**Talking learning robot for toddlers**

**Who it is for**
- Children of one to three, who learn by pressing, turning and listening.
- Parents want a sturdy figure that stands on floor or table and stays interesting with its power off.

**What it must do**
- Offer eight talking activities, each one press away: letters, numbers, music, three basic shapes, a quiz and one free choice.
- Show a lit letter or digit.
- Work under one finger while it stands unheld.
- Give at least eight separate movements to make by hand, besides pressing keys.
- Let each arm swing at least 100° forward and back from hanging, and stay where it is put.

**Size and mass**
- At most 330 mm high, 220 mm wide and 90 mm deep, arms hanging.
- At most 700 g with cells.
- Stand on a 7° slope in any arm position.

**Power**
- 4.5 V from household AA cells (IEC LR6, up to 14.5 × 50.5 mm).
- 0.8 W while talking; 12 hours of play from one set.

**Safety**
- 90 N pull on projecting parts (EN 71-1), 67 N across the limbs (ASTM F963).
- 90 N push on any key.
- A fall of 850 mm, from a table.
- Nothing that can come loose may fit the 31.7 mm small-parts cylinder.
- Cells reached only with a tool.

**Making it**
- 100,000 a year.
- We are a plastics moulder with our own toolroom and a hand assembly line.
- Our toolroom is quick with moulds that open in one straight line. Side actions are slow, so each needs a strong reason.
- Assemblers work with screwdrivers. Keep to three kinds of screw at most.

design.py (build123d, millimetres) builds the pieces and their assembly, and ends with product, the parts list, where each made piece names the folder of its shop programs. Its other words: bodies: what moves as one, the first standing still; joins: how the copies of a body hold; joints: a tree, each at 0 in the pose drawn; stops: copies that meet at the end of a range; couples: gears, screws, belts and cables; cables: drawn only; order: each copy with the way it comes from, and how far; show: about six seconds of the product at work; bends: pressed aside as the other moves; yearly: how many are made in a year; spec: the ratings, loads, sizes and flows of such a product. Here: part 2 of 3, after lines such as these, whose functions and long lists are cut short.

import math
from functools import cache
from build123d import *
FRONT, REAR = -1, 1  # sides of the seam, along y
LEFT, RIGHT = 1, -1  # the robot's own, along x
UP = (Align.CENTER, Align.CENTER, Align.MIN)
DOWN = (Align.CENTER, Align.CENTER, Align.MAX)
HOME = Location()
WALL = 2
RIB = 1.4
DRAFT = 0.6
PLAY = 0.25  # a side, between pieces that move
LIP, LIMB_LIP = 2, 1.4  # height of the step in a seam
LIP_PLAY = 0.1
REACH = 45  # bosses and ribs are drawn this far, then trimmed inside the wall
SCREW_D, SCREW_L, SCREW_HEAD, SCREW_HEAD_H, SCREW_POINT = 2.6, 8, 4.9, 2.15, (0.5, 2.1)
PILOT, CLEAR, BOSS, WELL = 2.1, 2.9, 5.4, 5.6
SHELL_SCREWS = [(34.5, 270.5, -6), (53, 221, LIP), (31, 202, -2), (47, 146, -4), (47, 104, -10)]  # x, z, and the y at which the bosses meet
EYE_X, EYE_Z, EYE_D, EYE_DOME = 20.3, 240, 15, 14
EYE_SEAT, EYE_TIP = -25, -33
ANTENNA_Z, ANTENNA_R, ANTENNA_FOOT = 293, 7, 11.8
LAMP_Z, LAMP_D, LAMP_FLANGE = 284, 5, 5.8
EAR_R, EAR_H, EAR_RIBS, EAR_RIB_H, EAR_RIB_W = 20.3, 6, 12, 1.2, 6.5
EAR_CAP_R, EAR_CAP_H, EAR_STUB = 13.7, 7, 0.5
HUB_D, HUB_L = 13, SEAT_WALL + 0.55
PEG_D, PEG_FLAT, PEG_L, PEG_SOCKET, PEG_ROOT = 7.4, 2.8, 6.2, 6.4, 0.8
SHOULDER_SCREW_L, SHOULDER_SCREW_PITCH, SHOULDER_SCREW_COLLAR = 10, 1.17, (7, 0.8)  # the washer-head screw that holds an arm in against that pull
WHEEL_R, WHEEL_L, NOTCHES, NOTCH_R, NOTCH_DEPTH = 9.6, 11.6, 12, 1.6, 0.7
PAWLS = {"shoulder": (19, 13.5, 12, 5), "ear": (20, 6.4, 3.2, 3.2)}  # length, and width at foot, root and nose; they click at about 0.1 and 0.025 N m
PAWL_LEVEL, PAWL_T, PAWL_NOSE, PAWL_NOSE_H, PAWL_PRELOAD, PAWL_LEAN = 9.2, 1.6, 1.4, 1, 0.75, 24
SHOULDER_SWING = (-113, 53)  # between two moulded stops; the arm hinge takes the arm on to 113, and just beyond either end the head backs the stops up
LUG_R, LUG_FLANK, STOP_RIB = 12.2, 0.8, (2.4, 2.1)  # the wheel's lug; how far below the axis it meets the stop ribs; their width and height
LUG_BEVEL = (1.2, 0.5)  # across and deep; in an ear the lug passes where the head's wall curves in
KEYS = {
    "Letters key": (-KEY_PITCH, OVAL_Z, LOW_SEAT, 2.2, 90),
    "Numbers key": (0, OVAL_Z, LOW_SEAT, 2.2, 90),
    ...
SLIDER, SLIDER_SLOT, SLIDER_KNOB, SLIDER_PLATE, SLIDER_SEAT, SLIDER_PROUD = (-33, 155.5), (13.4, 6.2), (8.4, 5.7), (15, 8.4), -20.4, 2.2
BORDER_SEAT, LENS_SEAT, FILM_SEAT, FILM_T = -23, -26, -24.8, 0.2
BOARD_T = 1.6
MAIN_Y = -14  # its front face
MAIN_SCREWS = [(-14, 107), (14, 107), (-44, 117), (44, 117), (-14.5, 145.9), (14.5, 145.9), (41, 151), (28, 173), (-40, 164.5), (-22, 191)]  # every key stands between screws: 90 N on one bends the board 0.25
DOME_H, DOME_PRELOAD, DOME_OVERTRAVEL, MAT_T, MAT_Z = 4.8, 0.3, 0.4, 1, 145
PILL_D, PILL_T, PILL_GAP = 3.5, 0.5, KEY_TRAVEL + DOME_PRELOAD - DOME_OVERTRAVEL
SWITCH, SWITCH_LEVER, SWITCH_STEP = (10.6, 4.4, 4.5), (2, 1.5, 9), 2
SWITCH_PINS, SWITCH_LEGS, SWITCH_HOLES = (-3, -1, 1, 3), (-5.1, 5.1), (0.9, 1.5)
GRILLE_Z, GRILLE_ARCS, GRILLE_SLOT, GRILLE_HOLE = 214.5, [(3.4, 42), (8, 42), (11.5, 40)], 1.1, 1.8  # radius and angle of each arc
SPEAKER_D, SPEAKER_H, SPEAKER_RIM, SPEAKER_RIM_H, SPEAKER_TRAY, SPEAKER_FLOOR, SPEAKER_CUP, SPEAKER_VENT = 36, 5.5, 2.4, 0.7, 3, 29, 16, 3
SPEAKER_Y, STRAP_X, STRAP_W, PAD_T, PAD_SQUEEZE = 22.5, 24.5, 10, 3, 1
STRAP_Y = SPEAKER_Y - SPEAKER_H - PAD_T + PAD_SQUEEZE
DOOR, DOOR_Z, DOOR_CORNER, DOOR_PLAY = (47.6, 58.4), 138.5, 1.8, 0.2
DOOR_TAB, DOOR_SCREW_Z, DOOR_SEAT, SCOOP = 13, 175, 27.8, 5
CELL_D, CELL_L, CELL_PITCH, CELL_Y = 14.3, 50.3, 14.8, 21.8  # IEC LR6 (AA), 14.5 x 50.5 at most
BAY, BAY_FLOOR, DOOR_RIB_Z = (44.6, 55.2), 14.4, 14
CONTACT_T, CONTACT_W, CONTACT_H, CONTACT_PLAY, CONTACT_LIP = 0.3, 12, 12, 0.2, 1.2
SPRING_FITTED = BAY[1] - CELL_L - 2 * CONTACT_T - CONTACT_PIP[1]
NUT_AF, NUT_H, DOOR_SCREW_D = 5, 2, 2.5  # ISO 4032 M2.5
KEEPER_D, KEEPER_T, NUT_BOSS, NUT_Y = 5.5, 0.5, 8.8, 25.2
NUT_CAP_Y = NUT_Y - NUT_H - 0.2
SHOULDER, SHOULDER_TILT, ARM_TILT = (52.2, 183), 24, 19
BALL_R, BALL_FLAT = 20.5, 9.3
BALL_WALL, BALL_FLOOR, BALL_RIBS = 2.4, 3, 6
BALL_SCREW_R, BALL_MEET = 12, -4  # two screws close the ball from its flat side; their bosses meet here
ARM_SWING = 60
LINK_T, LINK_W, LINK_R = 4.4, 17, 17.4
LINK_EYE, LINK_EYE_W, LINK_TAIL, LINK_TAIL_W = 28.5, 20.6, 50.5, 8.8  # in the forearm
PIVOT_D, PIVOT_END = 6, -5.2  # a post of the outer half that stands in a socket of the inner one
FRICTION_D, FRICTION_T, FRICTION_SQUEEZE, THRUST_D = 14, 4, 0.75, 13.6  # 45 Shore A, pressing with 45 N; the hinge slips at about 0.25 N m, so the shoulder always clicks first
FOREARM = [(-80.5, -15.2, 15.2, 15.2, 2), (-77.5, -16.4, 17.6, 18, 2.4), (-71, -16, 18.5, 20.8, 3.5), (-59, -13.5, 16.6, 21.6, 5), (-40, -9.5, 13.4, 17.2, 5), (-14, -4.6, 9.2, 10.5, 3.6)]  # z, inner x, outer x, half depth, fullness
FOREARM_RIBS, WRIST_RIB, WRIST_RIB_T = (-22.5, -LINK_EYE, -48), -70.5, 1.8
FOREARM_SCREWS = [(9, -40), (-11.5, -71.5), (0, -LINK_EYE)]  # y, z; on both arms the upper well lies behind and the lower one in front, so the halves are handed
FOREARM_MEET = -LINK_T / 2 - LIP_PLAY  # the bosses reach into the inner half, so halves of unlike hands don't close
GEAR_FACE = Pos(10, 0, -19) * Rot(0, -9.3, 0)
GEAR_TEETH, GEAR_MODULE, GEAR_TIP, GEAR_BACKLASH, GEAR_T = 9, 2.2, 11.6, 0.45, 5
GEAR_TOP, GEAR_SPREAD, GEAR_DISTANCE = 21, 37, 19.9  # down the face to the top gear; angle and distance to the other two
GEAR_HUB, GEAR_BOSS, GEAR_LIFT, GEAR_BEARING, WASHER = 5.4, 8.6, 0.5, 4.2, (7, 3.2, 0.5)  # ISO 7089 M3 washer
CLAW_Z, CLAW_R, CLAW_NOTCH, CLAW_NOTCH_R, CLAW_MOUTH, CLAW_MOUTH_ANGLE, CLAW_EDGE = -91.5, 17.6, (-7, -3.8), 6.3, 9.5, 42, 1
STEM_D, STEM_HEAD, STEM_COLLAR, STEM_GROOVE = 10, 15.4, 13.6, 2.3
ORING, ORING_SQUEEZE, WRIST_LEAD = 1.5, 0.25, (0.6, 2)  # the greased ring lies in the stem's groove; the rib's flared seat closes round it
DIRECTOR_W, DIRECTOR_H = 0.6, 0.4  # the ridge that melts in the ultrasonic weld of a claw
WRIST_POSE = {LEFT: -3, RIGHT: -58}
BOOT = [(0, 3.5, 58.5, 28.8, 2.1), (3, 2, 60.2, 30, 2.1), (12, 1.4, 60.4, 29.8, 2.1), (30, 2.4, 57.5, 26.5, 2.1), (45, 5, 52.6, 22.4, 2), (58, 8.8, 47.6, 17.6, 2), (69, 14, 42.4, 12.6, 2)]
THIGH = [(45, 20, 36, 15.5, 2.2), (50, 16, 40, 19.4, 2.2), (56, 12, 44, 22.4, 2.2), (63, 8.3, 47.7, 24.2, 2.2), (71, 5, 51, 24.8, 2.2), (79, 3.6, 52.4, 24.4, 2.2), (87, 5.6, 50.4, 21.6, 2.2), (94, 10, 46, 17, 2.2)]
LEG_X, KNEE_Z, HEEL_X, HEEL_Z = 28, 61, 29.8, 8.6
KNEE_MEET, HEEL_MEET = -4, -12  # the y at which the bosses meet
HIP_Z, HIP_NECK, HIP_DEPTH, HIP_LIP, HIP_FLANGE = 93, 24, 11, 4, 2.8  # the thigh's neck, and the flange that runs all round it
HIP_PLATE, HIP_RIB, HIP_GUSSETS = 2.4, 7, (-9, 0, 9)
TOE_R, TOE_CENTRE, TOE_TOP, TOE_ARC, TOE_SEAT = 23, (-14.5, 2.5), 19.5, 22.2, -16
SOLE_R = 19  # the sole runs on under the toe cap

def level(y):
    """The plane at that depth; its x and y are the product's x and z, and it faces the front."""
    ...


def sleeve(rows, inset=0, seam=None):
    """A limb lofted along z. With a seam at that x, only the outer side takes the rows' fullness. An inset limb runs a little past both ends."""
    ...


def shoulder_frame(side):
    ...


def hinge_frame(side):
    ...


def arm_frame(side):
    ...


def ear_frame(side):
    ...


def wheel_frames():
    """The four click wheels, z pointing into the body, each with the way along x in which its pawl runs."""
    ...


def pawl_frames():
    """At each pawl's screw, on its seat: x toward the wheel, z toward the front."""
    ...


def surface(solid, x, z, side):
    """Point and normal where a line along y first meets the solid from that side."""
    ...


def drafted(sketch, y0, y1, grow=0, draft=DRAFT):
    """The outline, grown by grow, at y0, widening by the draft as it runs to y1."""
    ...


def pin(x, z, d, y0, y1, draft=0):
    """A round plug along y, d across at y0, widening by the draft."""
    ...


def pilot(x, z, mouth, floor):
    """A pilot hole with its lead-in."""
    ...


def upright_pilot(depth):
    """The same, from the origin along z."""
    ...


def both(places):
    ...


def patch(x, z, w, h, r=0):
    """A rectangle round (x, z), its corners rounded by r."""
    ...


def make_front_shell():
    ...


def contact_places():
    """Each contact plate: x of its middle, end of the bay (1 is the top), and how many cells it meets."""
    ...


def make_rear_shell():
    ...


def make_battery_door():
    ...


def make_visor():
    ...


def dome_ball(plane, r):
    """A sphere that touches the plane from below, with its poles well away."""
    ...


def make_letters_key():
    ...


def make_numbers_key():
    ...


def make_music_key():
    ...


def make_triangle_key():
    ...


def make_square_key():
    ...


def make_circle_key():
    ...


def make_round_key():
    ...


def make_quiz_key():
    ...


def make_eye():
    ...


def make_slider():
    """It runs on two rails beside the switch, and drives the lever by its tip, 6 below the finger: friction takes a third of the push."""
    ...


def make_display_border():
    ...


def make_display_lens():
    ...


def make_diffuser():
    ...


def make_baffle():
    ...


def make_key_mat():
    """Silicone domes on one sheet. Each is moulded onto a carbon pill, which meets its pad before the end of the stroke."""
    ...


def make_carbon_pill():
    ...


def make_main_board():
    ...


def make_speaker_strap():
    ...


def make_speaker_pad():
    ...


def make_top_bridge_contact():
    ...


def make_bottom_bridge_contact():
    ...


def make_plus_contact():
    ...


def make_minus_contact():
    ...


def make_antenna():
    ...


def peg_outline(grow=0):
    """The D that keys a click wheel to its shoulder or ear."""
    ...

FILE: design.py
def make_ear_ring():
    well, root = EAR_CAP_R - 4.5, EAR_R - EAR_RIB_H
    with BuildPart() as blank:
        with BuildSketch(Plane.XZ) as section:
            Polygon((0, -2), (EAR_R + 0.1, -2), (EAR_R - 0.05, EAR_H), (0, EAR_H), align=None)
            fillet(section.vertices().group_by(Axis.Y)[-1].sort_by(Axis.X)[-1], 1.6)
        revolve(axis=Axis.Z)
    with BuildPart() as ring:
        with BuildSketch() as ribs:
            Circle(root)
            with PolarLocations(root, EAR_RIBS):
                RectangleRounded(2 * EAR_RIB_H + 0.6, EAR_RIB_W, 1.3)
        extrude(amount=EAR_H + 1, taper=1)
        add(blank.part, mode=Mode.INTERSECT)
        with BuildSketch(Plane.XZ):  # cored from both sides
            Polygon((well + 1.6, -1), (root - 1.5, -1), (root - 1.7, EAR_H - 1.8), (well + 1.9, EAR_H - 1.8), align=None)
            Polygon((0, 1.8), (well - 0.1, 1.8), (well + 0.1, EAR_H + 1), (0, EAR_H + 1), align=None)
        revolve(axis=Axis.Z, mode=Mode.SUBTRACT)
        Cylinder(HUB_D / 2, EAR_STUB, align=DOWN)
        with BuildSketch(Plane.XY.offset(-EAR_STUB)):
            add(peg_outline(0.15))
        extrude(amount=EAR_STUB + 2, taper=-DRAFT, mode=Mode.SUBTRACT)
    return ring.part


def make_ear_cap():
    end = -EAR_H - EAR_STUB - PEG_L
    with BuildPart() as cap:
        with BuildSketch(Plane.XZ):
            with BuildLine():
                for inset in (0, WALL):
                    Line((EAR_CAP_R - inset, 0), (EAR_CAP_R - inset - 0.05, 1))
                    Spline((EAR_CAP_R - inset - 0.05, 1), (EAR_CAP_R - 2.8 - 0.65 * inset, EAR_CAP_H - 1.7 - 0.8 * inset), (0, EAR_CAP_H - inset), tangents=((-0.08, 1), (-1, 0)))
                Line((EAR_CAP_R - WALL, 0), (EAR_CAP_R, 0))
                Line((0, EAR_CAP_H - WALL), (0, EAR_CAP_H))
            make_face()
        revolve(axis=Axis.Z)
        with BuildSketch(Plane.XY.offset(end)):
            add(peg_outline(-0.05))
        extrude(amount=EAR_CAP_H - 1.2 - end, taper=-0.5)
        with Locations((0, 0, end)):
            add(upright_pilot(EAR_CAP_H - WALL - end), mode=Mode.SUBTRACT)
    return cap.part


def make_click_wheel():
    flange, floor = HUB_L + WALL, PEG_SOCKET
    with BuildPart() as wheel:
        with BuildSketch(Plane.XY.offset(flange)):
            Circle(WHEEL_R)
            with PolarLocations(WHEEL_R - NOTCH_DEPTH + NOTCH_R, NOTCHES):
                Circle(NOTCH_R, mode=Mode.SUBTRACT)
        extrude(amount=WHEEL_L - flange, taper=0.5)
        with BuildSketch(Plane.XY.offset(HUB_L)):
            Circle(WHEEL_R + 0.05)
            spread = math.radians(90 - (SHOULDER_SWING[1] - SHOULDER_SWING[0]) / 2)
            half = [(r, LUG_FLANK / math.cos(spread) + r * math.tan(spread)) for r in (WHEEL_R - 1, LUG_R - 0.2)]
            with Locations(Rot(0, 0, 180 + sum(SHOULDER_SWING) / 2)):  # in a shoulder this lug meets the stop ribs; an ear has none
                Polygon(*[(r, -w) for r, w in half], *half[::-1], align=None)
        extrude(amount=WALL)
        thrust = wheel.faces().sort_by(Axis.Z)[0]
        chamfer(thrust.edges().sort_by_distance((0, 0, HUB_L))[-1], *LUG_BEVEL, reference=thrust)
        Cone(HUB_D / 2 - 0.04, HUB_D / 2, HUB_L, align=UP)
        with BuildSketch(Plane.XZ):
            Polygon((0, floor + WALL), (PEG_D / 2 + 1.6, floor + WALL), (PEG_D / 2 + 1.7, flange), (WHEEL_R - 2.4, flange), (WHEEL_R - 2.3, WHEEL_L + 1), (0, WHEEL_L + 1), align=None)
        revolve(axis=Axis.Z, mode=Mode.SUBTRACT)
        with BuildSketch():
            add(peg_outline(0.12))
        extrude(amount=floor, taper=0.5, mode=Mode.SUBTRACT)
        chamfer(wheel.faces().sort_by(Axis.Z)[0].inner_wires()[0].edges(), PEG_ROOT - 0.1)
        Cylinder(CLEAR / 2, WHEEL_L, align=UP, mode=Mode.SUBTRACT)
    return wheel.part


def pawl(kind):
    """A leaf with a round nose, drawn straight: on its wheel it is bent back by the preload."""
    length, foot, root, end = PAWLS[kind]
    edge = [(-5.3, foot / 2), (BOSS / 2 - 0.8, foot / 2), (BOSS / 2 + 1, root / 2), (length, end / 2)]
    with BuildPart() as leaf:
        with BuildSketch() as outline:
            Polygon(*[(x, -y) for x, y in edge], *edge[::-1], align=None)
            fillet(outline.vertices().filter_by(lambda v: v.X < length - 1), 1.2)
            with Locations((length, 0)):
                Circle(end / 2)
            Circle(CLEAR / 2, mode=Mode.SUBTRACT)
            with Locations((-4.8, 0)):
                Rectangle(4, RIB + 0.25, mode=Mode.SUBTRACT)
        extrude(amount=PAWL_T)
        add(Solid.make_sphere(PAWL_NOSE, angle1=0).moved(Pos(length, 0, PAWL_T + PAWL_NOSE_H - PAWL_NOSE)))
    return leaf.part


def make_shoulder_pawl():
    return pawl("shoulder")


def make_ear_pawl():
    return pawl("ear")


def ball_slot(grow=0):
    """The tongue's way out of the ball; its ends are the stops of the arm hinge."""
    with BuildPart() as slot:
        with BuildSketch():
            for turn in (0, ARM_SWING / 2, ARM_SWING):
                with Locations(Rot(0, 0, turn)):
                    Rectangle(BALL_R + 5, LINK_W + 0.1 + 2 * grow, align=(Align.MIN, Align.CENTER))
            with BuildLine():
                rim = CenterArc((0, 0), BALL_R + 4, 0, ARM_SWING)
                Polyline(rim @ 1, (0, 0), rim @ 0)
            make_face()
            Circle(LINK_R - 1, mode=Mode.SUBTRACT)
        extrude(amount=LINK_T / 2 + 0.4 + grow, both=True)
    return slot.part


def ball_screws():
    """Across the slot's middle, on both sides of the pivot."""
    return [Rot(0, 0, ARM_SWING / 2 + turn) * Pos(BALL_SCREW_R, 0, 0) for turn in (90, -90)]


def make_ball_outer():
    face, lip = LINK_T / 2 + 0.15, BALL_R - BALL_WALL / 2
    seat = LINK_T / 2 + FRICTION_T - FRICTION_SQUEEZE
    with BuildPart() as fittings:
        with BuildSketch(Plane.XY.offset(face)):  # ribs on which the tongue leans under a sideways pull
            with PolarLocations(THRUST_D / 2 - RIB / 2, BALL_RIBS):
                Rectangle(BALL_R, RIB - 0.2, align=(Align.MIN, Align.CENTER))
        extrude(amount=BALL_R, taper=-DRAFT)
        Cone(FRICTION_D / 2 + 0.15, FRICTION_D / 2 + 0.05, seat + 0.4, align=UP, mode=Mode.SUBTRACT)
        with Locations((0, 0, seat)):  # seat of the friction washer
            Cone(THRUST_D / 2, THRUST_D / 2 + 0.3, BALL_R, align=UP)
            Cone(THRUST_D / 2 - RIB + 0.2, THRUST_D / 2 - RIB - 0.1, BALL_R, align=UP, mode=Mode.SUBTRACT)
        with Locations((0, 0, PIVOT_END)):
            Cone(PIVOT_D / 2 - 0.05, PIVOT_D / 2 + 0.25, BALL_R - PIVOT_END, align=UP)
        chamfer(fittings.edges().group_by(Axis.Z)[0], 0.3)
        with Locations(*[place * Pos(0, 0, BALL_MEET) for place in ball_screws()]):
            Cone(BOSS / 2, BOSS / 2 + 0.25, BALL_R, align=UP)
        Sphere(BALL_R - BALL_WALL / 2 - 0.4, rotation=(0, 0, 200), mode=Mode.INTERSECT)
    with BuildPart() as ball:
        with BuildSketch(Plane.XZ):
            with BuildLine():
                outside, inside = CenterArc((0, 0), BALL_R, 0, 90), CenterArc((0, 0), BALL_R - BALL_WALL, 0, 90)
                Polyline(outside @ 0, (lip, 0), (lip - 0.15, -LIMB_LIP), (BALL_R - BALL_WALL + 0.02, -LIMB_LIP), inside @ 0)
                Line(outside @ 1, inside @ 1)
            make_face()
        revolve(axis=Axis.Z)
        add(fittings.part)
        with Locations((0, 0, PIVOT_END)):  # cored
            Cone(PIVOT_D / 2 - 1.3, PIVOT_D / 2 - 1.55, BALL_R - BALL_WALL - PIVOT_END - 0.5, align=UP, mode=Mode.SUBTRACT)
        with Locations(*[place * Pos(0, 0, BALL_MEET) for place in ball_screws()]):
            add(upright_pilot(math.sqrt((BALL_R - BALL_WALL) ** 2 - (BALL_SCREW_R + 1) ** 2) - BALL_MEET), mode=Mode.SUBTRACT)
        add(ball_slot(), mode=Mode.SUBTRACT)
    return ball.part


BALL_SEAM = Plane(Rot(0, SHOULDER_TILT - ARM_TILT, 0))  # in the inner half, whose z is the shoulder's axis


def ball_bore(place, d, start, end):
    """A round plug along the inner half's pull, d across at start and widening toward end, which are heights above the seam; it lies round that place of the seam's frame."""
    middle, way = BALL_SEAM.from_local_coords(place.position + Vector(0, 0, start)), math.copysign(1, end - start)
    length = abs(end - start) + 2
    plug = Solid.make_cone(d / 2, d / 2 + length * math.tan(math.radians(DRAFT)), length, Plane(middle - Vector(0, 0, way), z_dir=(0, 0, way)))
    return plug & slab(BALL_SEAM, min(start, end), max(start, end))


def make_ball_inner():
    end, rebate = -BALL_FLAT - PEG_L, BALL_R - BALL_WALL / 2 + LIP_PLAY
    with BuildPart() as fittings:
        with BuildSketch(Plane.XY.offset(1 - BALL_FLAT)):  # ribs on which the tongue leans under a sideways pull
            with PolarLocations(PIVOT_D / 2 + 1, BALL_RIBS):
                Rectangle(BALL_R, RIB + 0.2, align=(Align.MIN, Align.CENTER))
        extrude(amount=BALL_FLAT, taper=DRAFT)
        split(bisect_by=BALL_SEAM.offset(-LINK_T / 2 - 0.15), keep=Keep.BOTTOM)
        add(ball_bore(HOME, PIVOT_D + 2 * WALL, -LINK_T / 2, 2 - BALL_FLAT))  # socket of the pivot; the tongue slides on its rim
        add([ball_bore(place, WELL + 2 * RIB + 0.2, BALL_MEET, 1.5 - BALL_FLAT) for place in ball_screws()])
        Sphere(BALL_R - BALL_WALL / 2, rotation=(0, 0, 30), mode=Mode.INTERSECT)
    with BuildPart() as ball:
        with BuildSketch(Plane.XZ):
            with BuildLine():
                for r, flat in ((BALL_R, BALL_FLAT), (BALL_R - BALL_WALL, BALL_FLAT - BALL_FLOOR)):
                    arc = CenterArc((0, 0), r, -1, 1 - math.degrees(math.asin(flat / r)))
                    Line(arc @ 1, (0, -flat))
                    Line(arc @ 0, (r + 0.05, 3))
                Line((BALL_R + 0.05, 3), (BALL_R - BALL_WALL + 0.05, 3))
                Line((0, -BALL_FLAT), (0, BALL_FLOOR - BALL_FLAT))
            make_face()
        revolve(axis=Axis.Z)
        split(bisect_by=BALL_SEAM, keep=Keep.BOTTOM)
        with Locations(BALL_SEAM.offset(-LIMB_LIP - 0.15)):
            Cone(rebate - 0.17, rebate + 0.05, 2, align=UP, mode=Mode.SUBTRACT)
        add(fittings.part)
        add(ball_bore(Pos(0.1, 0, 0), PIVOT_D + 0.35, PIVOT_END - 0.4, 0), mode=Mode.SUBTRACT)
        for place in ball_screws():
            add([ball_bore(place, WELL + 0.1, BALL_MEET - WALL, -BALL_FLAT - 2), ball_bore(place, CLEAR + 0.3, BALL_MEET - WALL - 0.1, 0), ball_bore(place, BOSS + 0.6, BALL_MEET, 0)], mode=Mode.SUBTRACT)
        with BuildSketch(Plane.XY.offset(-BALL_FLAT)):
            add(peg_outline(0.04))
        extrude(amount=-PEG_L, taper=DRAFT)
        fillet(ball.edges(Select.LAST).group_by(Axis.Z)[-1], PEG_ROOT)
        with Locations((0, 0, end)):
            add(upright_pilot(SHOULDER_SCREW_L - WALL - (PEG_SOCKET - PEG_L) + 0.6), mode=Mode.SUBTRACT)
        add(ball_slot().moved(Location(BALL_SEAM)), mode=Mode.SUBTRACT)
    return ball.part


def link_outline(grow=0):
    """The tongue's shank: wide where it leaves the ball and round its eye, with a tail that bears on the forearm's third rib."""
    half = [(0, LINK_W), (LINK_EYE - 6, LINK_W), (LINK_EYE - 2, LINK_EYE_W), (LINK_EYE + 3, LINK_EYE_W), (LINK_EYE + 8, LINK_TAIL_W), (LINK_TAIL + grow, LINK_TAIL_W)]
    with BuildSketch() as outline:
        Polygon(*[(x, -w / 2 - grow) for x, w in half], *[(x, w / 2 + grow) for x, w in half[::-1]], align=None)
        fillet(outline.vertices().filter_by(lambda v: v.X > 0), 2)
    return outline.sketch


def make_tongue():
    with BuildPart() as tongue:
        with BuildSketch() as outline:
            Circle(LINK_R)
            add(link_outline())
            fillet(outline.vertices().filter_by(lambda v: abs(v.Y) > 1 and v.X < LINK_R), 1.2)
            Circle(PIVOT_D / 2 + 0.2, mode=Mode.SUBTRACT)
            for turn in (90, -90):  # the bosses that close the ball pass through here
                with BuildLine(mode=Mode.PRIVATE) as arc:
                    CenterArc((0, 0), BALL_SCREW_R, turn - ARM_SWING / 2 - 1, ARM_SWING + 2)
                SlotArc(arc.line.edge(), BOSS + 0.8, mode=Mode.SUBTRACT)
            with Locations((LINK_EYE, 0)):  # a boss of the forearm passes through here
                Circle(BOSS / 2 + 0.15, mode=Mode.SUBTRACT)
        extrude(amount=LINK_T / 2, both=True)
    return tongue.part


def make_friction_washer():
    with BuildPart() as washer:
        with BuildSketch():
            Circle(FRICTION_D / 2)
            Circle(PIVOT_D / 2 + 0.5, mode=Mode.SUBTRACT)
        extrude(amount=FRICTION_T)
    return washer.part


@cache
def forearm(inset=0):
    return sleeve(FOREARM, inset, 0)


def slab(plane, start, end):
    """All that lies between two distances from the plane."""
    return Solid.make_box(300, 300, end - start, plane.offset(start).shift_origin(plane.offset(start).from_local_coords((-150, -150, 0))))


def half_shell(skin, plane, lip):
    """What lies above the plane, still solid, with a lip that reaches below it or a rebate for one. skin(inset) gives the limb."""
    with BuildPart() as half:
        add(skin(0))
        if lip:
            add(slab(plane, -60, 0).cut(skin(WALL / 2 + LIP_PLAY / 2) & slab(plane, -LIMB_LIP, 1)), mode=Mode.SUBTRACT)
        else:
            add(slab(plane, -60, 0), mode=Mode.SUBTRACT)
            add(skin(WALL / 2 - LIP_PLAY / 2) & slab(plane, -1, LIMB_LIP + LIP_PLAY), mode=Mode.SUBTRACT)
    return half.part


def gear_frames():
    """Top, front and rear gear of the left forearm, on the face, z outward."""
    across, down = (GEAR_DISTANCE * f(math.radians(GEAR_SPREAD)) for f in (math.sin, math.cos))
    return [GEAR_FACE * Pos(0, y, -v) * Rot(0, 90, 0) for y, v in ((0, GEAR_TOP), (-across, GEAR_TOP + down), (across, GEAR_TOP + down))]


def forearm_ends(grow=0):
    """The two balls that the forearm ends on."""
    return [Solid.make_sphere(r + 0.3 + grow).moved(Pos(0, 0, z) * Rot(0, 0, 138)) for r, z in ((BALL_R, 0), (CLAW_R, CLAW_Z))]


def forearm_half(way):
    """The left forearm's outer (1) or inner (-1) half, with the ribs that hold tongue and claw."""
    seam = Plane((0, 0, 0), x_dir=(0, way, 0), z_dir=(way, 0, 0))
    with BuildPart() as fittings:
        with BuildSketch(seam):
            with Locations(*[(0, z) for z in FOREARM_RIBS]):
                Rectangle(60, RIB)
            with Locations((0, WRIST_RIB)):
                Rectangle(60, WRIST_RIB_T)
        extrude(amount=25, taper=-DRAFT)
        with BuildSketch(Plane.XY.offset(WRIST_RIB)):  # seat of the wrist's ring, flared toward the seam
            seat, (flare, deep) = STEM_D / 2 + ORING - ORING_SQUEEZE, WRIST_LEAD
            end = math.sqrt(seat**2 - deep**2) - 0.1
            Circle(seat)
            Polygon((0, -seat - flare), (deep, -end), (deep, end), (0, seat + flare), (-deep, end), (-deep, -end), align=None)
        extrude(amount=3, both=True, mode=Mode.SUBTRACT)
        if way < 0:
            with BuildSketch(seam.offset(-FOREARM_MEET)):
                with Locations(*[(-y, z) for y, z in FOREARM_SCREWS]):
                    Circle(WELL / 2 + RIB)
            extrude(amount=25, taper=-DRAFT)
            with Locations(*[Pos(FOREARM_MEET, y, z) * Rot(0, 90, 0) for y, z in FOREARM_SCREWS]):  # the bosses come in here
                Cone(BOSS / 2 + 0.15, BOSS / 2 + 0.4, 3, align=UP, mode=Mode.SUBTRACT)
        add(forearm(WALL / 2 + 0.3), mode=Mode.INTERSECT)
        if way > 0:
            add(slab(seam, -1, LIMB_LIP + LIP_PLAY).cut(forearm(WALL + 0.2)), mode=Mode.SUBTRACT)  # room for the lip
    with BuildPart() as half:
        add(half_shell(forearm, seam, way < 0))
        add(forearm(WALL), mode=Mode.SUBTRACT)
        add(fittings.part)
        add(forearm_ends(), mode=Mode.SUBTRACT)
        with BuildSketch(Plane(Rot(0, 90, 0))):  # the tongue's bed
            add(link_outline(LIP_PLAY))
        extrude(amount=LINK_T / 2 + LIP_PLAY, both=True, mode=Mode.SUBTRACT)
        if way > 0:
            with Locations(*[Pos(FOREARM_MEET, y, z) * Rot(0, 90, 0) for y, z in FOREARM_SCREWS]):
                posts = Cone(BOSS / 2, BOSS / 2 + 0.25, 24, align=UP, mode=Mode.PRIVATE)
            add([post & forearm(WALL / 2) for post in posts.solids()])
            with Locations(*[frame * Pos(0, 0, -1.2) for frame in gear_frames()]):  # bearings of the gears
                Cone(GEAR_BOSS / 2 + 0.6, GEAR_BOSS / 2 - 0.2, 1.2 + GEAR_LIFT - PLAY, align=UP)
                Cone(GEAR_BOSS / 2, GEAR_BOSS / 2 + 0.6, GEAR_BEARING - 1.2, align=DOWN)
                Cylinder(GEAR_HUB / 2 + 0.2, 2 * GEAR_BEARING, mode=Mode.SUBTRACT)
            for y, z in FOREARM_SCREWS:
                floor = max(p.X for p, _ in forearm(WALL).find_intersection_points(Axis((0, y, z), (1, 0, 0))))
                with Locations(Pos(FOREARM_MEET, y, z) * Rot(0, 90, 0)):
                    add(upright_pilot(floor - FOREARM_MEET), mode=Mode.SUBTRACT)
        else:
            with Locations(*[Pos(FOREARM_MEET - WALL, y, z) * Rot(0, -90, 0) for y, z in FOREARM_SCREWS]):
                Cone(WELL / 2, WELL / 2 + 0.25, 20, align=UP, mode=Mode.SUBTRACT)
                Cylinder(CLEAR / 2, 2 * WALL + 1, mode=Mode.SUBTRACT)
    return half.part


def mirrored(part, plane):
    with BuildPart() as other:
        add(part)
        mirror(about=plane, mode=Mode.REPLACE)
    return other.part


@cache
def make_left_forearm_outer():
    return forearm_half(1)


@cache
def make_left_forearm_inner():
    return forearm_half(-1)


def make_right_forearm_outer():
    return mirrored(make_left_forearm_outer(), Plane.XZ)


def make_right_forearm_inner():
    return mirrored(make_left_forearm_inner(), Plane.XZ)


def gear_outline(inset):
    """Involute teeth, 20 degrees; the first points along x."""
    pitch = GEAR_TEETH * GEAR_MODULE / 2
    base, root, tip = pitch * math.cos(math.radians(20)), 2 * pitch - GEAR_TIP - 0.5 - inset, GEAR_TIP - inset
    involute = lambda r: math.tan(math.acos(base / r)) - math.acos(base / r)
    half = lambda r: (math.pi * GEAR_MODULE / 2 - GEAR_BACKLASH - 2 * inset) / (2 * pitch) + involute(pitch) - involute(max(r, base))
    at = lambda r, angle: (r * math.cos(angle), r * math.sin(angle))
    step, edges = 2 * math.pi / GEAR_TEETH, []
    for middle in (k * step for k in range(GEAR_TEETH)):
        for way in (-1, 1):
            edges.append(Edge.make_line(at(root, middle + way * half(root)), at(base, middle + way * half(base))))
            edges.append(Edge.make_three_point_arc(*(at(r, middle + way * half(r)) for r in (base, (base + tip) / 2, tip))))
        edges.append(Edge.make_three_point_arc(*(at(tip, middle + way * half(tip)) for way in (-1, 0, 1))))
        edges.append(Edge.make_three_point_arc(*(at(root, middle + a) for a in (half(root), step / 2, step - half(root)))))
    return Face(Wire.combine(edges)[0])


def make_gear():
    end = -GEAR_LIFT - GEAR_BEARING - PLAY
    with BuildPart() as gear:
        for z, inset in ((0, 0), (GEAR_T, 0.06)):
            with BuildSketch(Plane.XY.offset(z)):
                add(gear_outline(inset))
        loft(ruled=True)
        chamfer(gear.edges().group_by(Axis.Z)[-1], 0.35)
        with BuildSketch(Plane.XZ):  # cored from behind
            Polygon((3.9, -1), (6.2, -1), (6.05, GEAR_T - WALL), (4.05, GEAR_T - WALL), align=None)
        revolve(axis=Axis.Z, mode=Mode.SUBTRACT)
        Cone(GEAR_HUB / 2 - 0.04, GEAR_HUB / 2, -end, align=DOWN)
        chamfer(gear.edges().group_by(Axis.Z)[0], 0.3)
        with Locations((0, 0, end)):
            add(upright_pilot(GEAR_T - 1.2 - end), mode=Mode.SUBTRACT)
    return gear.part


def claw_notch(grow=0):
    """The bite out of the claw, along y."""
    with BuildSketch() as outline:
        with Locations(Pos(*CLAW_NOTCH) * Rot(0, 0, 180 + CLAW_MOUTH_ANGLE)):
            Circle(CLAW_NOTCH_R + grow)
            Rectangle(CLAW_R, CLAW_MOUTH + 2 * grow, align=(Align.MIN, Align.CENTER))
        if not grow:
            fillet(outline.vertices().sort_by_distance((0, 0, 0))[:2], 4)
    return outline.sketch


CLAW_PEGS = [(8, -7), (-7, 8.5)]
STEM_SHOULDER, STEM_NECK = (WRIST_RIB - CLAW_Z + way * STEM_GROOVE / 2 for way in (-1, 1))


def claw_room(side, inset):
    """The hollow of one half of a claw, or with half the inset the middle of its wall."""
    with BuildPart() as room:
        Sphere(CLAW_R - inset, rotation=(90, 0, 0))
        add(drafted(claw_notch(inset), -side, side * (CLAW_R + 1), draft=1.5), mode=Mode.SUBTRACT)
        with Locations((0, 0, CLAW_R - 4)):
            Cylinder(STEM_D / 2 - inset, STEM_NECK + 4 + 2.5 - inset - CLAW_R, rotation=(0, 0, -90 * side), align=UP)
    return room.part


def claw_seam(inset):
    """The outline of the claw's hollow in the seam, that far inside its skin."""
    with BuildSketch() as outline:
        Circle(CLAW_R - inset)
        Rectangle(STEM_D - 2 * inset, STEM_NECK + 2.5 - inset, align=(Align.CENTER, Align.MIN))
        add(claw_notch(inset), mode=Mode.SUBTRACT)
    return outline.face()


def weld_ridge(width, tip, high):
    """The energy director, all round the seam of a claw."""
    outer, inner = (Solid.make_loft([level(y) * claw_seam(WALL / 2 + 0.15 + way * w / 2).outer_wire() for y, w in ((0, width), (high, tip))], ruled=True) for way in (-1, 1))
    return outer.cut(inner)


def claw_half(side):
    with BuildPart() as bosses:
        add([pin(x, z, 3.2 if side == FRONT else 4.6, 0, side * CLAW_R, 1) for x, z in CLAW_PEGS])
        Sphere(CLAW_R - WALL / 2, mode=Mode.INTERSECT)
    with BuildPart() as stem:
        with BuildSketch(Plane.XZ):
            Polygon((0, CLAW_R - 3), (STEM_COLLAR / 2, CLAW_R - 3), (STEM_COLLAR / 2, STEM_SHOULDER - 0.3), (STEM_COLLAR / 2 - 0.3, STEM_SHOULDER), (STEM_D / 2, STEM_SHOULDER), (STEM_D / 2, STEM_NECK), (STEM_HEAD / 2 - 0.3, STEM_NECK),
                    (STEM_HEAD / 2, STEM_NECK + 0.3), (STEM_HEAD / 2, STEM_NECK + 1.5), (STEM_D / 2, STEM_NECK + 2.5), (1.6, STEM_NECK + 2.9), (0, STEM_NECK + 2.9), align=None)
        revolve(axis=Axis.Z)
    with BuildPart() as half:
        Sphere(CLAW_R, rotation=(0, 0, -90 * side))
        add(drafted(claw_notch(), -3 * side, side * (CLAW_R + 1), -0.05, 1.5), mode=Mode.SUBTRACT)
        split(bisect_by=Plane.XZ.offset(side), keep=Keep.TOP if side == FRONT else Keep.BOTTOM)
        fillet(half.faces().filter_by(GeomType.SPHERE).edges().filter_by(lambda edge: side * edge.center().Y > 0), CLAW_EDGE)
        add(stem.part.rotate(Axis.Z, -90 * side))
        split(bisect_by=Plane.XZ, keep=Keep.TOP if side == FRONT else Keep.BOTTOM)
        add(claw_room(side, WALL), mode=Mode.SUBTRACT)
        add(bosses.part)
        if side == FRONT:
            add([pin(x, z, 2.2, 3, -1, DRAFT) for x, z in CLAW_PEGS])
            add(weld_ridge(DIRECTOR_W, 0.1, DIRECTOR_H))
        else:
            add([pin(x, z, 2.3, math.sqrt((CLAW_R - WALL) ** 2 - x * x - z * z), -1, DRAFT) for x, z in CLAW_PEGS], mode=Mode.SUBTRACT)
    return half.part


def make_claw_front():
    return claw_half(FRONT)


def make_claw_rear():
    return claw_half(REAR)


@cache
def leg(part, inset=0):
    return sleeve({"thigh": THIGH, "boot": BOOT}[part], inset)


def leg_seam(side):
    return Plane((0, 0, 0), x_dir=(1, 0, 0), z_dir=(0, side, 0))


def ledge(z, side, slope):
    """A plane at height z in the seam that rises by slope, in degrees, toward that side."""
    return Plane(Pos(0, 0, z) * Rot(side * slope, 0, 0))


HIP_SEAT = HIP_Z + 2 * PLAY + HIP_PLATE  # underside of the flange


def hip_outline(inset=0):
    """The thigh's neck, which passes through the hip plate."""
    low, high = HIP_Z - 1 - 2 * inset, HIP_SEAT + HIP_FLANGE - max(inset, 0.5)
    return patch(LEG_X, (low + high) / 2, HIP_NECK - 2 * inset, high - low)


def thigh_room(side, inset):
    with BuildPart() as room:
        add(leg("thigh", inset))
        split(bisect_by=ledge(HIP_Z - inset, side, -DRAFT), keep=Keep.BOTTOM)
        add(drafted(hip_outline(inset), side * (HIP_DEPTH - inset), -side * 2))
    return room.part


def thigh_half(side):
    with BuildPart() as boss:  # passes through the top of the boot
        add(pin(LEG_X, KNEE_Z, BOSS if side == FRONT else WELL + 2 * RIB, KNEE_MEET, side * REACH, DRAFT))
        add(leg("thigh", WALL / 2), mode=Mode.INTERSECT)
    with BuildPart() as half:
        add(half_shell(lambda inset: leg("thigh", inset), leg_seam(side), side == FRONT))
        split(bisect_by=ledge(HIP_Z, side, -DRAFT), keep=Keep.BOTTOM)
        add(drafted(hip_outline(), LIMB_LIP + LIP_PLAY * (side == REAR), side * HIP_DEPTH, draft=-DRAFT))
        add(drafted(patch(LEG_X, HIP_SEAT + HIP_FLANGE / 2, HIP_NECK + 2 * HIP_LIP, HIP_FLANGE, 0.5), LIMB_LIP + LIP_PLAY * (side == REAR), side * (HIP_DEPTH + HIP_LIP), draft=-DRAFT))
        add(thigh_room(side, WALL), mode=Mode.SUBTRACT)
        add(leg("boot", -LIP_PLAY), mode=Mode.SUBTRACT)
        add(boss.part)
        if side == FRONT:
            add(pilot(LEG_X, KNEE_Z, KNEE_MEET, surface(leg("thigh", WALL), LEG_X, KNEE_Z, FRONT)[0].Y), mode=Mode.SUBTRACT)
        else:
            add([pin(LEG_X, KNEE_Z, WELL, KNEE_MEET + WALL, REACH, DRAFT), pin(LEG_X, KNEE_Z, CLEAR, KNEE_MEET - 1, 0)], mode=Mode.SUBTRACT)
    return half.part


def toe_outline():
    with BuildSketch() as outline:
        with Locations((HEEL_X, TOE_TOP - TOE_ARC)):
            Circle(TOE_ARC)
        split(bisect_by=Plane.XZ.offset(-WALL - 0.3), keep=Keep.BOTTOM)
        fillet(outline.vertices(), 2.6)
    return outline.sketch


def boot_room(side, inset):
    return leg("boot", inset).split(ledge(inset - 0.3, side, DRAFT), Keep.TOP)


def boot_half(side):
    with BuildPart() as fittings:
        add(drafted(toe_outline(), TOE_SEAT + WALL, -REACH, 1.7) if side == FRONT else pin(HEEL_X, HEEL_Z, WELL + 2 * RIB, HEEL_MEET, REACH, DRAFT))
        add(boot_room(side, WALL / 2 + 0.3), mode=Mode.INTERSECT)
    with BuildPart() as half:
        add(half_shell(lambda inset: boot_room(side, inset + 0.3) if inset else leg("boot"), leg_seam(side), side == FRONT))
        add(boot_room(side, WALL + 0.3), mode=Mode.SUBTRACT)
        add(fittings.part)
        if side == FRONT:
            with BuildSketch():
                with Locations((HEEL_X, TOE_CENTRE[0])):
                    Circle(SOLE_R)
                split(bisect_by=Plane.XZ.offset(5 - TOE_SEAT))
            extrude(amount=WALL + 0.4)
            add(drafted(toe_outline(), TOE_SEAT, -REACH, LIP_PLAY, 0.8), mode=Mode.SUBTRACT)
            add(drafted(patch(HEEL_X, WALL + 0.3, 4, 1.2), TOE_SEAT - 0.05, -REACH), mode=Mode.SUBTRACT)  # room for what is left of the toe cap's gate
            add([pin(HEEL_X, HEEL_Z, BOSS + 0.4, TOE_SEAT + 3, TOE_SEAT - 1), pin(LEG_X, KNEE_Z, BOSS + 0.4, -8, -REACH, DRAFT)], mode=Mode.SUBTRACT)
        else:
            add([pin(HEEL_X, HEEL_Z, WELL, HEEL_MEET + WALL, REACH, DRAFT), pin(HEEL_X, HEEL_Z, CLEAR, HEEL_MEET - 1, 0), pin(LEG_X, KNEE_Z, WELL + 2 * RIB + 0.55, 8, REACH, DRAFT)], mode=Mode.SUBTRACT)
    return half.part


@cache
def make_left_thigh_front():
    return thigh_half(FRONT)


@cache
def make_left_thigh_rear():
    return thigh_half(REAR)


@cache
def make_left_boot_front():
    return boot_half(FRONT)


@cache
def make_left_boot_rear():
    return boot_half(REAR)


def make_right_thigh_front():
    return mirrored(make_left_thigh_front(), Plane.YZ)


def make_right_thigh_rear():
    return mirrored(make_left_thigh_rear(), Plane.YZ)


def make_right_boot_front():
    return mirrored(make_left_boot_front(), Plane.YZ)


def make_right_boot_rear():
    return mirrored(make_left_boot_rear(), Plane.YZ)

def make_toe_cap():
    outline, tip = Pos(-HEEL_X, 0) * toe_outline(), Plane((0, TOE_CENTRE[0] - TOE_R, TOE_CENTRE[1]), x_dir=(1, 0, 0), z_dir=(0, -1, 0))
    inside = TOE_CENTRE[0] - math.sqrt((TOE_R - WALL) ** 2 - (HEEL_Z - TOE_CENTRE[1]) ** 2)
    with BuildPart() as toe:
        add(drafted(outline, TOE_SEAT, -REACH, draft=-DRAFT))
        add(dome_ball(tip, TOE_R), mode=Mode.INTERSECT)
        fillet(toe.faces().filter_by(GeomType.SPHERE).edges(), 1.5)
        add(drafted(outline, TOE_SEAT + 1, -REACH, -1.7, -DRAFT) & dome_ball(tip.offset(-WALL), TOE_R - WALL), mode=Mode.SUBTRACT)
        add(pin(0, HEEL_Z, BOSS - 0.2, HEEL_MEET, inside - 1, 0.8))  # takes the heel screw
        add(pilot(0, HEEL_Z, HEEL_MEET, inside), mode=Mode.SUBTRACT)
    return toe.part


def pan_screw(d, head, high, point, length=SCREW_L, collar=None):
    with BuildPart() as screw:
        with BuildSketch(Plane.XZ) as section:
            Polygon((0, -length), (point[0] / 2, -length), (d / 2, point[1] - length), (d / 2, 0), (head / 2, 0), (head / 2, high), (0, high), align=None)
            fillet(section.vertices().group_by(Axis.Y)[-1].sort_by(Axis.X)[-1], 1.1)
        revolve(axis=Axis.Z)
        if collar:
            Cylinder(collar[0] / 2, collar[1], align=UP)
        with BuildSketch(Plane.XY.offset(high)):
            Rectangle(2.6, 0.6)
            Rectangle(0.6, 2.6)
        extrude(amount=-1.1, mode=Mode.SUBTRACT)
    return screw.part


def make_screw():
    return pan_screw(SCREW_D, SCREW_HEAD, SCREW_HEAD_H, SCREW_POINT)


def make_shoulder_screw():
    return pan_screw(SCREW_D, SCREW_HEAD, SCREW_HEAD_H, SCREW_POINT, SHOULDER_SCREW_L, SHOULDER_SCREW_COLLAR)


def make_door_screw():
    return pan_screw(DOOR_SCREW_D, 5, 2.1, (1.9, 0.3))


def make_door_nut():
    with BuildPart() as nut:
        with BuildSketch():
            RegularPolygon(NUT_AF / 2, 6, major_radius=False)
            Circle(DOOR_SCREW_D / 2, mode=Mode.SUBTRACT)
        extrude(amount=NUT_H)
    return nut.part


def make_nut_cap():
    with BuildPart() as cap:
        with BuildSketch(Plane.XZ):
            seat = NUT_BOSS / 2 + LIP_PLAY
            Polygon((CLEAR / 2, -RIB), (seat + 1.2, -RIB), (seat + 1.2, 1.6), (seat + 0.15, 1.6), (seat - 0.05, 0), (CLEAR / 2, 0), align=None)
        revolve(axis=Axis.Z)
    return cap.part


def make_screw_keeper():
    with BuildPart() as keeper:
        with BuildSketch():
            Circle(KEEPER_D / 2)
            Circle(DOOR_SCREW_D / 2, mode=Mode.SUBTRACT)
        extrude(amount=KEEPER_T)
    return keeper.part


def make_gear_washer():
    with BuildPart() as washer:
        with BuildSketch():
            Circle(WASHER[0] / 2)
            Circle(WASHER[1] / 2, mode=Mode.SUBTRACT)
        extrude(amount=WASHER[2])
    return washer.part


def make_wrist_ring():
    with BuildPart() as ring:
        Torus((STEM_D + ORING) / 2, ORING / 2)
    return ring.part


def make_cell():
    with BuildPart() as cell:
        Cylinder(CELL_D / 2, CELL_L - 1.2, align=UP)
        chamfer(cell.edges().filter_by(GeomType.CIRCLE), 0.4)
        Cylinder(2.55, CELL_L, align=UP)
    return cell.part


def make_lamp():
    with BuildPart() as lamp:
        Cylinder(LAMP_D / 2, 6.1, align=UP)
        with Locations((0, 0, 6.1)):
            Sphere(LAMP_D / 2)
        Cylinder(LAMP_FLANGE / 2, 1, align=UP)
        with GridLocations(2.5, 1, 2, 1):
            Box(0.5, 0.5, 4, align=DOWN)
    return lamp.part


def make_switch_body():
    with BuildPart() as body:
        Box(SWITCH[0] - 0.4, SWITCH[1] - 0.4, SWITCH[2], align=UP)
        with Locations((0, 0, 0.8)):
            Box(*SWITCH[:2], SWITCH[2] - 0.8, align=UP)
        with Locations((0, 0, SWITCH[2])):
            Box(SWITCH_LEVER[0] + 2 * SWITCH_STEP + 0.2, SWITCH_LEVER[1] + 0.2, 2, mode=Mode.SUBTRACT)
        with Locations(*[(x, 0, -1.2) for x in SWITCH_PINS]):
            Box(0.6, 0.4, 4)
        with Locations(*[(x, 0, -1) for x in SWITCH_LEGS]):
            Box(0.3, 1.1, 4)
    return body.part


def make_switch_lever():
    with BuildPart() as lever:
        with Locations((-SWITCH_STEP, 0, SWITCH[2] - 0.95)):
            Box(*SWITCH_LEVER[:2], SWITCH_LEVER[2] + 0.95, align=UP)
    return lever.part


def make_speaker_basket():
    a, b, g = SPEAKER_D / 2 - SPEAKER_RIM - 0.8, SPEAKER_FLOOR / 2, -SPEAKER_RIM_H
    with BuildPart() as basket:
        with BuildSketch(Plane.XZ):
            with BuildLine():
                Polyline((0, -SPEAKER_TRAY), (b, -SPEAKER_TRAY), (a, g), (SPEAKER_D / 2, g), (SPEAKER_D / 2, g - 0.5), (a + 0.5, g - 0.5), (b + 0.4, -SPEAKER_TRAY - 0.5), (0, -SPEAKER_TRAY - 0.5), close=True)
            make_face()
        revolve(axis=Axis.Z)
        with PolarLocations((SPEAKER_CUP + SPEAKER_FLOOR) / 4, 6):
            Cylinder(SPEAKER_VENT / 2, 20, mode=Mode.SUBTRACT)
        with Locations((0, 0, -SPEAKER_H)):
            Cylinder(SPEAKER_CUP / 2, SPEAKER_H - SPEAKER_TRAY, align=UP)
        fillet(basket.edges().group_by(Axis.Z)[0], 0.5)
    return basket.part


def make_speaker_cone():
    a, g, c = SPEAKER_D / 2 - SPEAKER_RIM, -SPEAKER_RIM_H, SPEAKER_CUP * 0.36
    roll, low = 0.07 * SPEAKER_D, -SPEAKER_TRAY + 0.6
    with BuildPart() as cone:
        with BuildSketch(Plane.XZ):
            with BuildLine():
                for up in (0, 0.25):
                    Line((a - 0.02, g + up), (a - 0.8, g + up))
                    ThreePointArc((a - 0.8, g + up), (a - 0.8 - roll / 2, g + up + 0.1 * roll), (a - 0.8 - roll, g + up))
                    Line((a - 0.8 - roll, g + up), (c, low + up))
                    ThreePointArc((c, low + up), (c / 2, low + up + 0.19 * c), (0, low + up + 0.25 * c))
                Line((a - 0.02, g), (a - 0.02, g + 0.25))
                Line((0, low + 0.25 * c), (0, low + 0.25 * c + 0.25))
            make_face()
        revolve(axis=Axis.Z)
    return cone.part


def make_speaker_gasket():
    with BuildPart() as gasket:
        Cylinder(SPEAKER_D / 2, SPEAKER_RIM_H, align=DOWN)
        Cylinder(SPEAKER_D / 2 - SPEAKER_RIM, SPEAKER_RIM_H, align=DOWN, mode=Mode.SUBTRACT)
    return gasket.part


def make_speaker_terminals():
    wide, y = (SPEAKER_FLOOR - SPEAKER_CUP) / 2 - 0.6, -(SPEAKER_FLOOR + SPEAKER_CUP) / 4
    with BuildPart() as terminals:
        with Locations((0, y, -SPEAKER_TRAY - 0.5)):
            Box(SPEAKER_CUP * 0.38, wide, 0.6, align=DOWN)
        with Locations((-1.6, y, -SPEAKER_TRAY - 1.1), (1.6, y, -SPEAKER_TRAY - 1.1)):
            Cylinder(1.3, 0.2, align=DOWN)
    return terminals.part


SIDES = {"left": LEFT, "right": RIGHT}
GEAR_NAMES = {LEFT: ("Purple gear", "Red gear", "Green gear"), RIGHT: ("Yellow gear", "Blue gear", "Orange gear")}
CELLS = [(-CELL_PITCH, 1), (0, -1), (CELL_PITCH, 1)]  # x, and the end at which its plus lies
MAIN_BACK = MAIN_Y + BOARD_T


def facing(x, y, z, side=FRONT):
    """At that point, with z toward the front or the rear."""
    return Pos(x, y, z) * Rot(-90 * side, 0, 0)


def key_place(name):
    x, z, seat, *_ = KEYS[name]
    return facing(x, seat, z)


def contact_place(x, end):
    return Location(Plane((x, BAY_FLOOR, DOOR_Z + end * BAY[1] / 2), x_dir=(-end, 0, 0), z_dir=(0, 0, -end)))


def cell_place(x, end):
    """From the spring at the cell's minus end."""
    return Pos(x, CELL_Y, DOOR_Z - end * (BAY[1] / 2 - CONTACT_T - SPRING_FITTED)) * Rot(90 - 90 * end, 0, 0)


def gear_places(side):
    """The three gears of a forearm, their teeth in mesh."""
    turns = [0] + [180 + 180 / GEAR_TEETH + 2 * way * GEAR_SPREAD for way in (-1, 1)]
    top, front, rear = [arm_frame(side) * frame * Pos(0, 0, GEAR_LIFT) * Rot(0, 0, turn) for frame, turn in zip(gear_frames(), turns)]
    return (top, front, rear) if side == LEFT else (top, rear, front)


def claw_place(side):
    return arm_frame(side) * Pos(0, 0, CLAW_Z) * Rot(0, 0, WRIST_POSE[side])


def washer_places():
    return [place * Pos(0, 0, -GEAR_LIFT - GEAR_BEARING - PLAY) * Rot(180, 0, 0) for side in (LEFT, RIGHT) for place in gear_places(side)]


SPEAKER_PLACE = facing(0, SPEAKER_Y, GRILLE_Z, REAR) * Rot(0, 0, 180)
WHEEL_SCREWS = [wheel * Pos(0, 0, PEG_SOCKET + WALL) for wheel, _ in wheel_frames()]
SCREWS = {
    "shell": [facing(x, y + WALL, z, REAR) for x, z, y in both(SHELL_SCREWS)],
    "main board": [facing(x, MAIN_BACK, z, REAR) for x, z in MAIN_SCREWS],
    "strap": [facing(s * STRAP_X, STRAP_Y - WALL, GRILLE_Z) for s in (LEFT, RIGHT)],
    "pawl": [Location(frame.offset(PAWL_T)) for frame in pawl_frames()],
    "ear": WHEEL_SCREWS[2:],
    "gear": [place * Pos(0, 0, WASHER[2]) for place in washer_places()],
    "ball": [hinge_frame(s) * place * Pos(0, 0, BALL_MEET - WALL) * Rot(180, 0, 0) for s in (LEFT, RIGHT) for place in ball_screws()],
    "forearm": [arm_frame(s) * Pos(FOREARM_MEET - WALL, s * y, z) * Rot(0, -90, 0) for s in (LEFT, RIGHT) for y, z in FOREARM_SCREWS],
    "knee": [facing(s * LEG_X, KNEE_MEET + WALL, KNEE_Z, REAR) for s in (LEFT, RIGHT)],
    "heel": [facing(s * HEEL_X, HEEL_MEET + WALL, HEEL_Z, REAR) for s in (LEFT, RIGHT)],
}

if __name__ == "__main__":
    screw, eye, wheel, gear, washer = make_screw(), make_eye(), make_click_wheel(), make_gear(), make_gear_washer()
    shoulder_pawl, ear_pawl, shoulder_screw = make_shoulder_pawl(), make_ear_pawl(), make_shoulder_screw()
    pill, cell, ring, cap, toe = make_carbon_pill(), make_cell(), make_ear_ring(), make_ear_cap(), make_toe_cap()
    top_bridge, bottom_bridge, plus, minus = (contact_place(x, end) for x, end, _ in contact_places())
    inner, outer, tongue, friction = make_ball_inner(), make_ball_outer(), make_tongue(), make_friction_washer()
    claw_front, claw_rear, drag = make_claw_front(), make_claw_rear(), make_wrist_ring()
    pair = (LEFT, RIGHT)
    assembly = Compound(children=[
        HOME * make_front_shell(),  # Front shell-1
        HOME * make_rear_shell(),  # Rear shell-1
        HOME * make_battery_door(),  # Battery door-1
        HOME * make_visor(),  # Visor-1
        *[facing(s * EYE_X, EYE_SEAT, EYE_Z) * eye for s in pair],  # Eye
        Pos(0, 0, ANTENNA_Z) * make_antenna(),  # Antenna-1
        Pos(0, 0, LAMP_Z) * make_lamp(),  # Antenna lamp-1
        *[ear_frame(s) * ring for s in pair],  # Ear ring
        *[ear_frame(s) * Pos(0, 0, EAR_H) * cap for s in pair],  # Ear cap
        *[place * wheel for place, _ in wheel_frames()],  # Click wheel
        *[Location(frame) * shoulder_pawl for frame in pawl_frames()[:2]],  # Shoulder pawl
        *[Location(frame) * ear_pawl for frame in pawl_frames()[2:]],  # Ear pawl
        HOME * make_display_border(),  # Display border-1
        HOME * make_display_lens(),  # Display lens-1
        facing(0, FILM_SEAT + FILM_T, 0) * make_diffuser(),  # Diffuser film-1
        facing(0, MAIN_Y, 0) * make_baffle(),  # Light baffle-1
        facing(0, MAIN_BACK, 0) * make_main_board(),  # Main board-1
        key_place("Letters key") * make_letters_key(),  # Letters key-1
        key_place("Numbers key") * make_numbers_key(),  # Numbers key-1
        key_place("Music key") * make_music_key(),  # Music key-1
        key_place("Triangle key") * make_triangle_key(),  # Triangle key-1
        key_place("Square key") * make_square_key(),  # Square key-1
        key_place("Circle key") * make_circle_key(),  # Circle key-1
        key_place("Round key") * make_round_key(),  # Round key-1
        key_place("Quiz key") * make_quiz_key(),  # Quiz key-1
        facing(0, MAIN_Y, MAT_Z) * make_key_mat(),  # Key mat-1
        *[facing(x, MAIN_Y - PILL_GAP, z) * pill for x, z, *_ in KEYS.values()],  # Carbon pill
        facing(SLIDER[0], SLIDER_SEAT + 0.1, SLIDER[1]) * make_slider(),  # Slider-1
        facing(SLIDER[0], MAIN_Y, SLIDER[1]) * make_switch_body(),  # Slide switch body-1
        facing(SLIDER[0] + SWITCH_STEP, MAIN_Y, SLIDER[1]) * make_switch_lever(),  # Slide switch lever-1
        SPEAKER_PLACE * make_speaker_basket(),  # Speaker basket-1
        SPEAKER_PLACE * make_speaker_cone(),  # Speaker cone-1
        SPEAKER_PLACE * make_speaker_gasket(),  # Speaker gasket-1
        SPEAKER_PLACE * make_speaker_terminals(),  # Speaker terminals-1
        facing(0, STRAP_Y, GRILLE_Z) * make_speaker_strap(),  # Speaker strap-1
        facing(0, STRAP_Y, GRILLE_Z, REAR) * make_speaker_pad(),  # Speaker pad-1
        top_bridge * make_top_bridge_contact(),  # Top bridge contact-1
        bottom_bridge * make_bottom_bridge_contact(),  # Bottom bridge contact-1
        plus * make_plus_contact(),  # Plus contact-1
        minus * make_minus_contact(),  # Minus contact-1
        *[cell_place(x, end) * cell for x, end in CELLS],  # Cell
        facing(0, NUT_Y, DOOR_SCREW_Z) * make_door_nut(),  # Door nut-1
        facing(0, NUT_CAP_Y, DOOR_SCREW_Z, REAR) * make_nut_cap(),  # Nut cap-1
        facing(0, DOOR_SEAT - 0.1, DOOR_SCREW_Z) * make_screw_keeper(),  # Screw keeper-1
        facing(0, DOOR_SEAT + WALL, DOOR_SCREW_Z, REAR) * make_door_screw(),  # Door screw-1
        *[shoulder_frame(s) * inner for s in pair],  # Shoulder ball inner
        *[hinge_frame(s) * outer for s in pair],  # Shoulder ball outer
        *[hinge_frame(s) * Pos(0, 0, LINK_T / 2 - FRICTION_SQUEEZE / 2) * friction for s in pair],  # Friction washer
        *[hinge_frame(s) * tongue for s in pair],  # Tongue
        arm_frame(LEFT) * make_left_forearm_outer(),  # Left forearm outer-1
        arm_frame(LEFT) * make_left_forearm_inner(),  # Left forearm inner-1
        arm_frame(RIGHT) * make_right_forearm_outer(),  # Right forearm outer-1
        arm_frame(RIGHT) * make_right_forearm_inner(),  # Right forearm inner-1
        gear_places(LEFT)[0] * gear,  # Purple gear-1
        gear_places(LEFT)[1] * gear,  # Red gear-1
        gear_places(LEFT)[2] * gear,  # Green gear-1
        gear_places(RIGHT)[0] * gear,  # Yellow gear-1
        gear_places(RIGHT)[1] * gear,  # Blue gear-1
        gear_places(RIGHT)[2] * gear,  # Orange gear-1
        *[place * washer for place in washer_places()],  # Gear washer
        *[claw_place(s) * claw_front for s in pair],  # Claw front
        *[claw_place(s) * claw_rear for s in pair],  # Claw rear
        *[claw_place(s) * Pos(0, 0, WRIST_RIB - CLAW_Z) * drag for s in pair],  # Wrist ring
        HOME * make_left_thigh_front(),  # Left thigh front-1
        HOME * make_left_thigh_rear(),  # Left thigh rear-1
        HOME * make_right_thigh_front(),  # Right thigh front-1
        HOME * make_right_thigh_rear(),  # Right thigh rear-1
        HOME * make_left_boot_front(),  # Left boot front-1
        HOME * make_left_boot_rear(),  # Left boot rear-1
        HOME * make_right_boot_front(),  # Right boot front-1
        HOME * make_right_boot_rear(),  # Right boot rear-1
        *[Pos(s * HEEL_X, 0, 0) * toe for s in pair],  # Toe cap
        *[place * screw for places in SCREWS.values() for place in places],  # Screw
        *[place * shoulder_screw for place in WHEEL_SCREWS[:2]],  # Shoulder screw
    ])


def screws(use):
    """The names of the screws that serve that use."""
    uses = [name for name, places in SCREWS.items() for _ in places]
    return [f"Screw-{k + 1}" for k, name in enumerate(uses) if name == use]


def moulded(name, colour, material="ABS", folder=None, **more):
    return {name: {"folder": (folder or name).lower().replace(" ", "_"), "material": material, "finish": colour, **more}}


def way(place, x=0, y=0, z=1):
    """A direction of that frame, in the product."""
    return list((place * Pos(x, y, z)).position - place.position)


def hinge(name, on, place, **more):
    return {"name": name, "type": "hinge", "on": on, "moves": name, "at": list(place.position), "axis": way(place), **more}


def put(copies, direction=None, travel=60):
    return {"put": copies, "from": direction, "travel": travel} if direction else {"put": copies}


WHITE, GREEN, BLUE, YELLOW = "#f2f1ee plastic", "#6db52e plastic", "#2f62c4 plastic", "#ecd724 plastic"
SPEAKER = "small loudspeaker 36 x 5.5, 8 ohm, 0.5 W"
SLIDE_SWITCH = "slide switch SP3T, 3 positions, 10.6 x 4.4, 2 mm travel, lever 9"
CONTACTS = {"Top bridge contact": ("double plate with spring and pip, left hand", 0.9), "Bottom bridge contact": ("double plate with spring and pip, right hand", 0.9),
            "Plus contact": ("plate with pip and solder tag", 0.4), "Minus contact": ("plate with spring and solder tag", 0.5)}
FROM_FRONT, FROM_REAR = [0, -1, 0], [0, 1, 0]
KEY_LOOKS = {"Letters key": ("#dd78c8 plastic", "ABS"), "Numbers key": ("#e6e85a plastic", "ABS"), "Music key": ("#f5a540 plastic", "ABS"), "Quiz key": ("#ec5058 plastic", "ABS"),
             "Triangle key": ("#6a1a20 plastic", "PC"), "Square key": ("#1d2145 plastic", "PC"), "Circle key": ("#173a20 plastic", "PC"), "Round key": ("#6a1a20 plastic", "PC")}  # the PC ones are tinted and lit from behind
GEAR_COLOURS = {"Purple gear": "#7d2f8e", "Red gear": "#dc4250", "Green gear": "#7cc04a", "Yellow gear": "#dfe055", "Blue gear": "#2a62ad", "Orange gear": "#ee8230"}

pieces = {
    **moulded("Front shell", WHITE), **moulded("Rear shell", WHITE), **moulded("Battery door", WHITE),
    **moulded("Visor", "clear", "PC"), **moulded("Eye", "#3f74cc plastic"), **moulded("Antenna", "#a8141e plastic", "PC"),
    **moulded("Ear ring", "#701622 plastic", "PC"), **moulded("Ear cap", BLUE), **moulded("Click wheel", WHITE),
    **moulded("Shoulder pawl", WHITE, "acetal (POM)", flexible=True), **moulded("Ear pawl", WHITE, "acetal (POM)", flexible=True),
    **moulded("Display border", BLUE), **moulded("Display lens", "#20262e plastic", "PC"), **moulded("Light baffle", "black plastic"),
    **moulded("Key mat", "light grey rubber", "silicone"),
    **moulded("Slider", YELLOW), **moulded("Speaker strap", WHITE), **moulded("Nut cap", WHITE),
    **moulded("Shoulder ball inner", GREEN), **moulded("Shoulder ball outer", GREEN), **moulded("Tongue", "#dfe055 plastic", "PA6-GF30"),
    **moulded("Claw front", YELLOW), **moulded("Claw rear", YELLOW), **moulded("Toe cap", BLUE),
    "Diffuser film": {"folder": "diffuser_film", "material": "PET", "finish": "white plastic"},
    "Friction washer": {"folder": "friction_washer", "material": "rubber EPDM", "finish": "black rubber"},
    "Speaker pad": {"folder": "speaker_pad", "material": "foam", "finish": "black foam"},
    **{name: {"bought": f"AA battery contact, nickel-plated steel, {kind}", "material": "spring steel", "finish": "nickel", "grams": grams, "set": True} for name, (kind, grams) in CONTACTS.items()},
    "Carbon pill": {"bought": "conductive carbon pill for keypads, 3.5 x 0.5, under 100 ohm", "material": "silicone", "finish": "black rubber", "grams": 0.006},
    "Main board": {"folder": "main_board", "material": "FR4", "finish": "green"},
    "Screw": {"bought": "TAPPING 2.6x8"},
    "Shoulder screw": {"bought": "washer-head thread-forming screw for plastics 2.6 x 10, collar 7, cross recess", "material": "zinc steel", "finish": "zinc steel", "grams": 0.7,
                       "threads": [{"male": True, "d": SCREW_D, "pitch": -SHOULDER_SCREW_PITCH, "from": [0, 0, 0], "to": [0, 0, -SHOULDER_SCREW_L]}]},
    "Door screw": {"bought": "ISO7045 M2.5x8"},
    "Door nut": {"bought": "ISO4032 M2.5"},
    "Screw keeper": {"bought": "nylon retaining washer for M2.5 screws, 5.5 x 0.5", "material": "PA6", "finish": "white plastic", "grams": 0.01},  # its teeth grip the thread, so the screw stays on the door
    "Wrist ring": {"bought": "ORING 10x1.5"},
    "Cell": {"bought": "CELL AA", "grams": 23},  # alkaline
    "Antenna lamp": {"bought": "LED 5"},
    "Gear washer": {"bought": "ISO7089 M3"},
    "Slide switch body": {"bought": SLIDE_SWITCH, "material": "zinc steel", "finish": "zinc steel", "grams": 0.5},
    "Slide switch lever": {"bought": SLIDE_SWITCH, "material": "pom", "finish": "black plastic", "grams": 0.05},
    "Speaker basket": {"bought": SPEAKER, "material": "zinc steel", "finish": "zinc steel", "grams": 8.5},
    "Speaker cone": {"bought": SPEAKER, "material": "paper or polyester film", "finish": "black", "grams": 0.26, "flexible": True},
    "Speaker gasket": {"bought": SPEAKER, "material": "grey board", "finish": "grey", "grams": 0.15},
    "Speaker terminals": {"bought": SPEAKER, "material": "epoxy board with solder pads", "finish": "green", "grams": 0.057},
}
PILLS = [f"Carbon pill-{k + 1}" for k in range(len(KEYS))]
bodies, joints, couples, stops, bends, groups = {"body": ["Front shell-1"]}, [], [], [], [], []
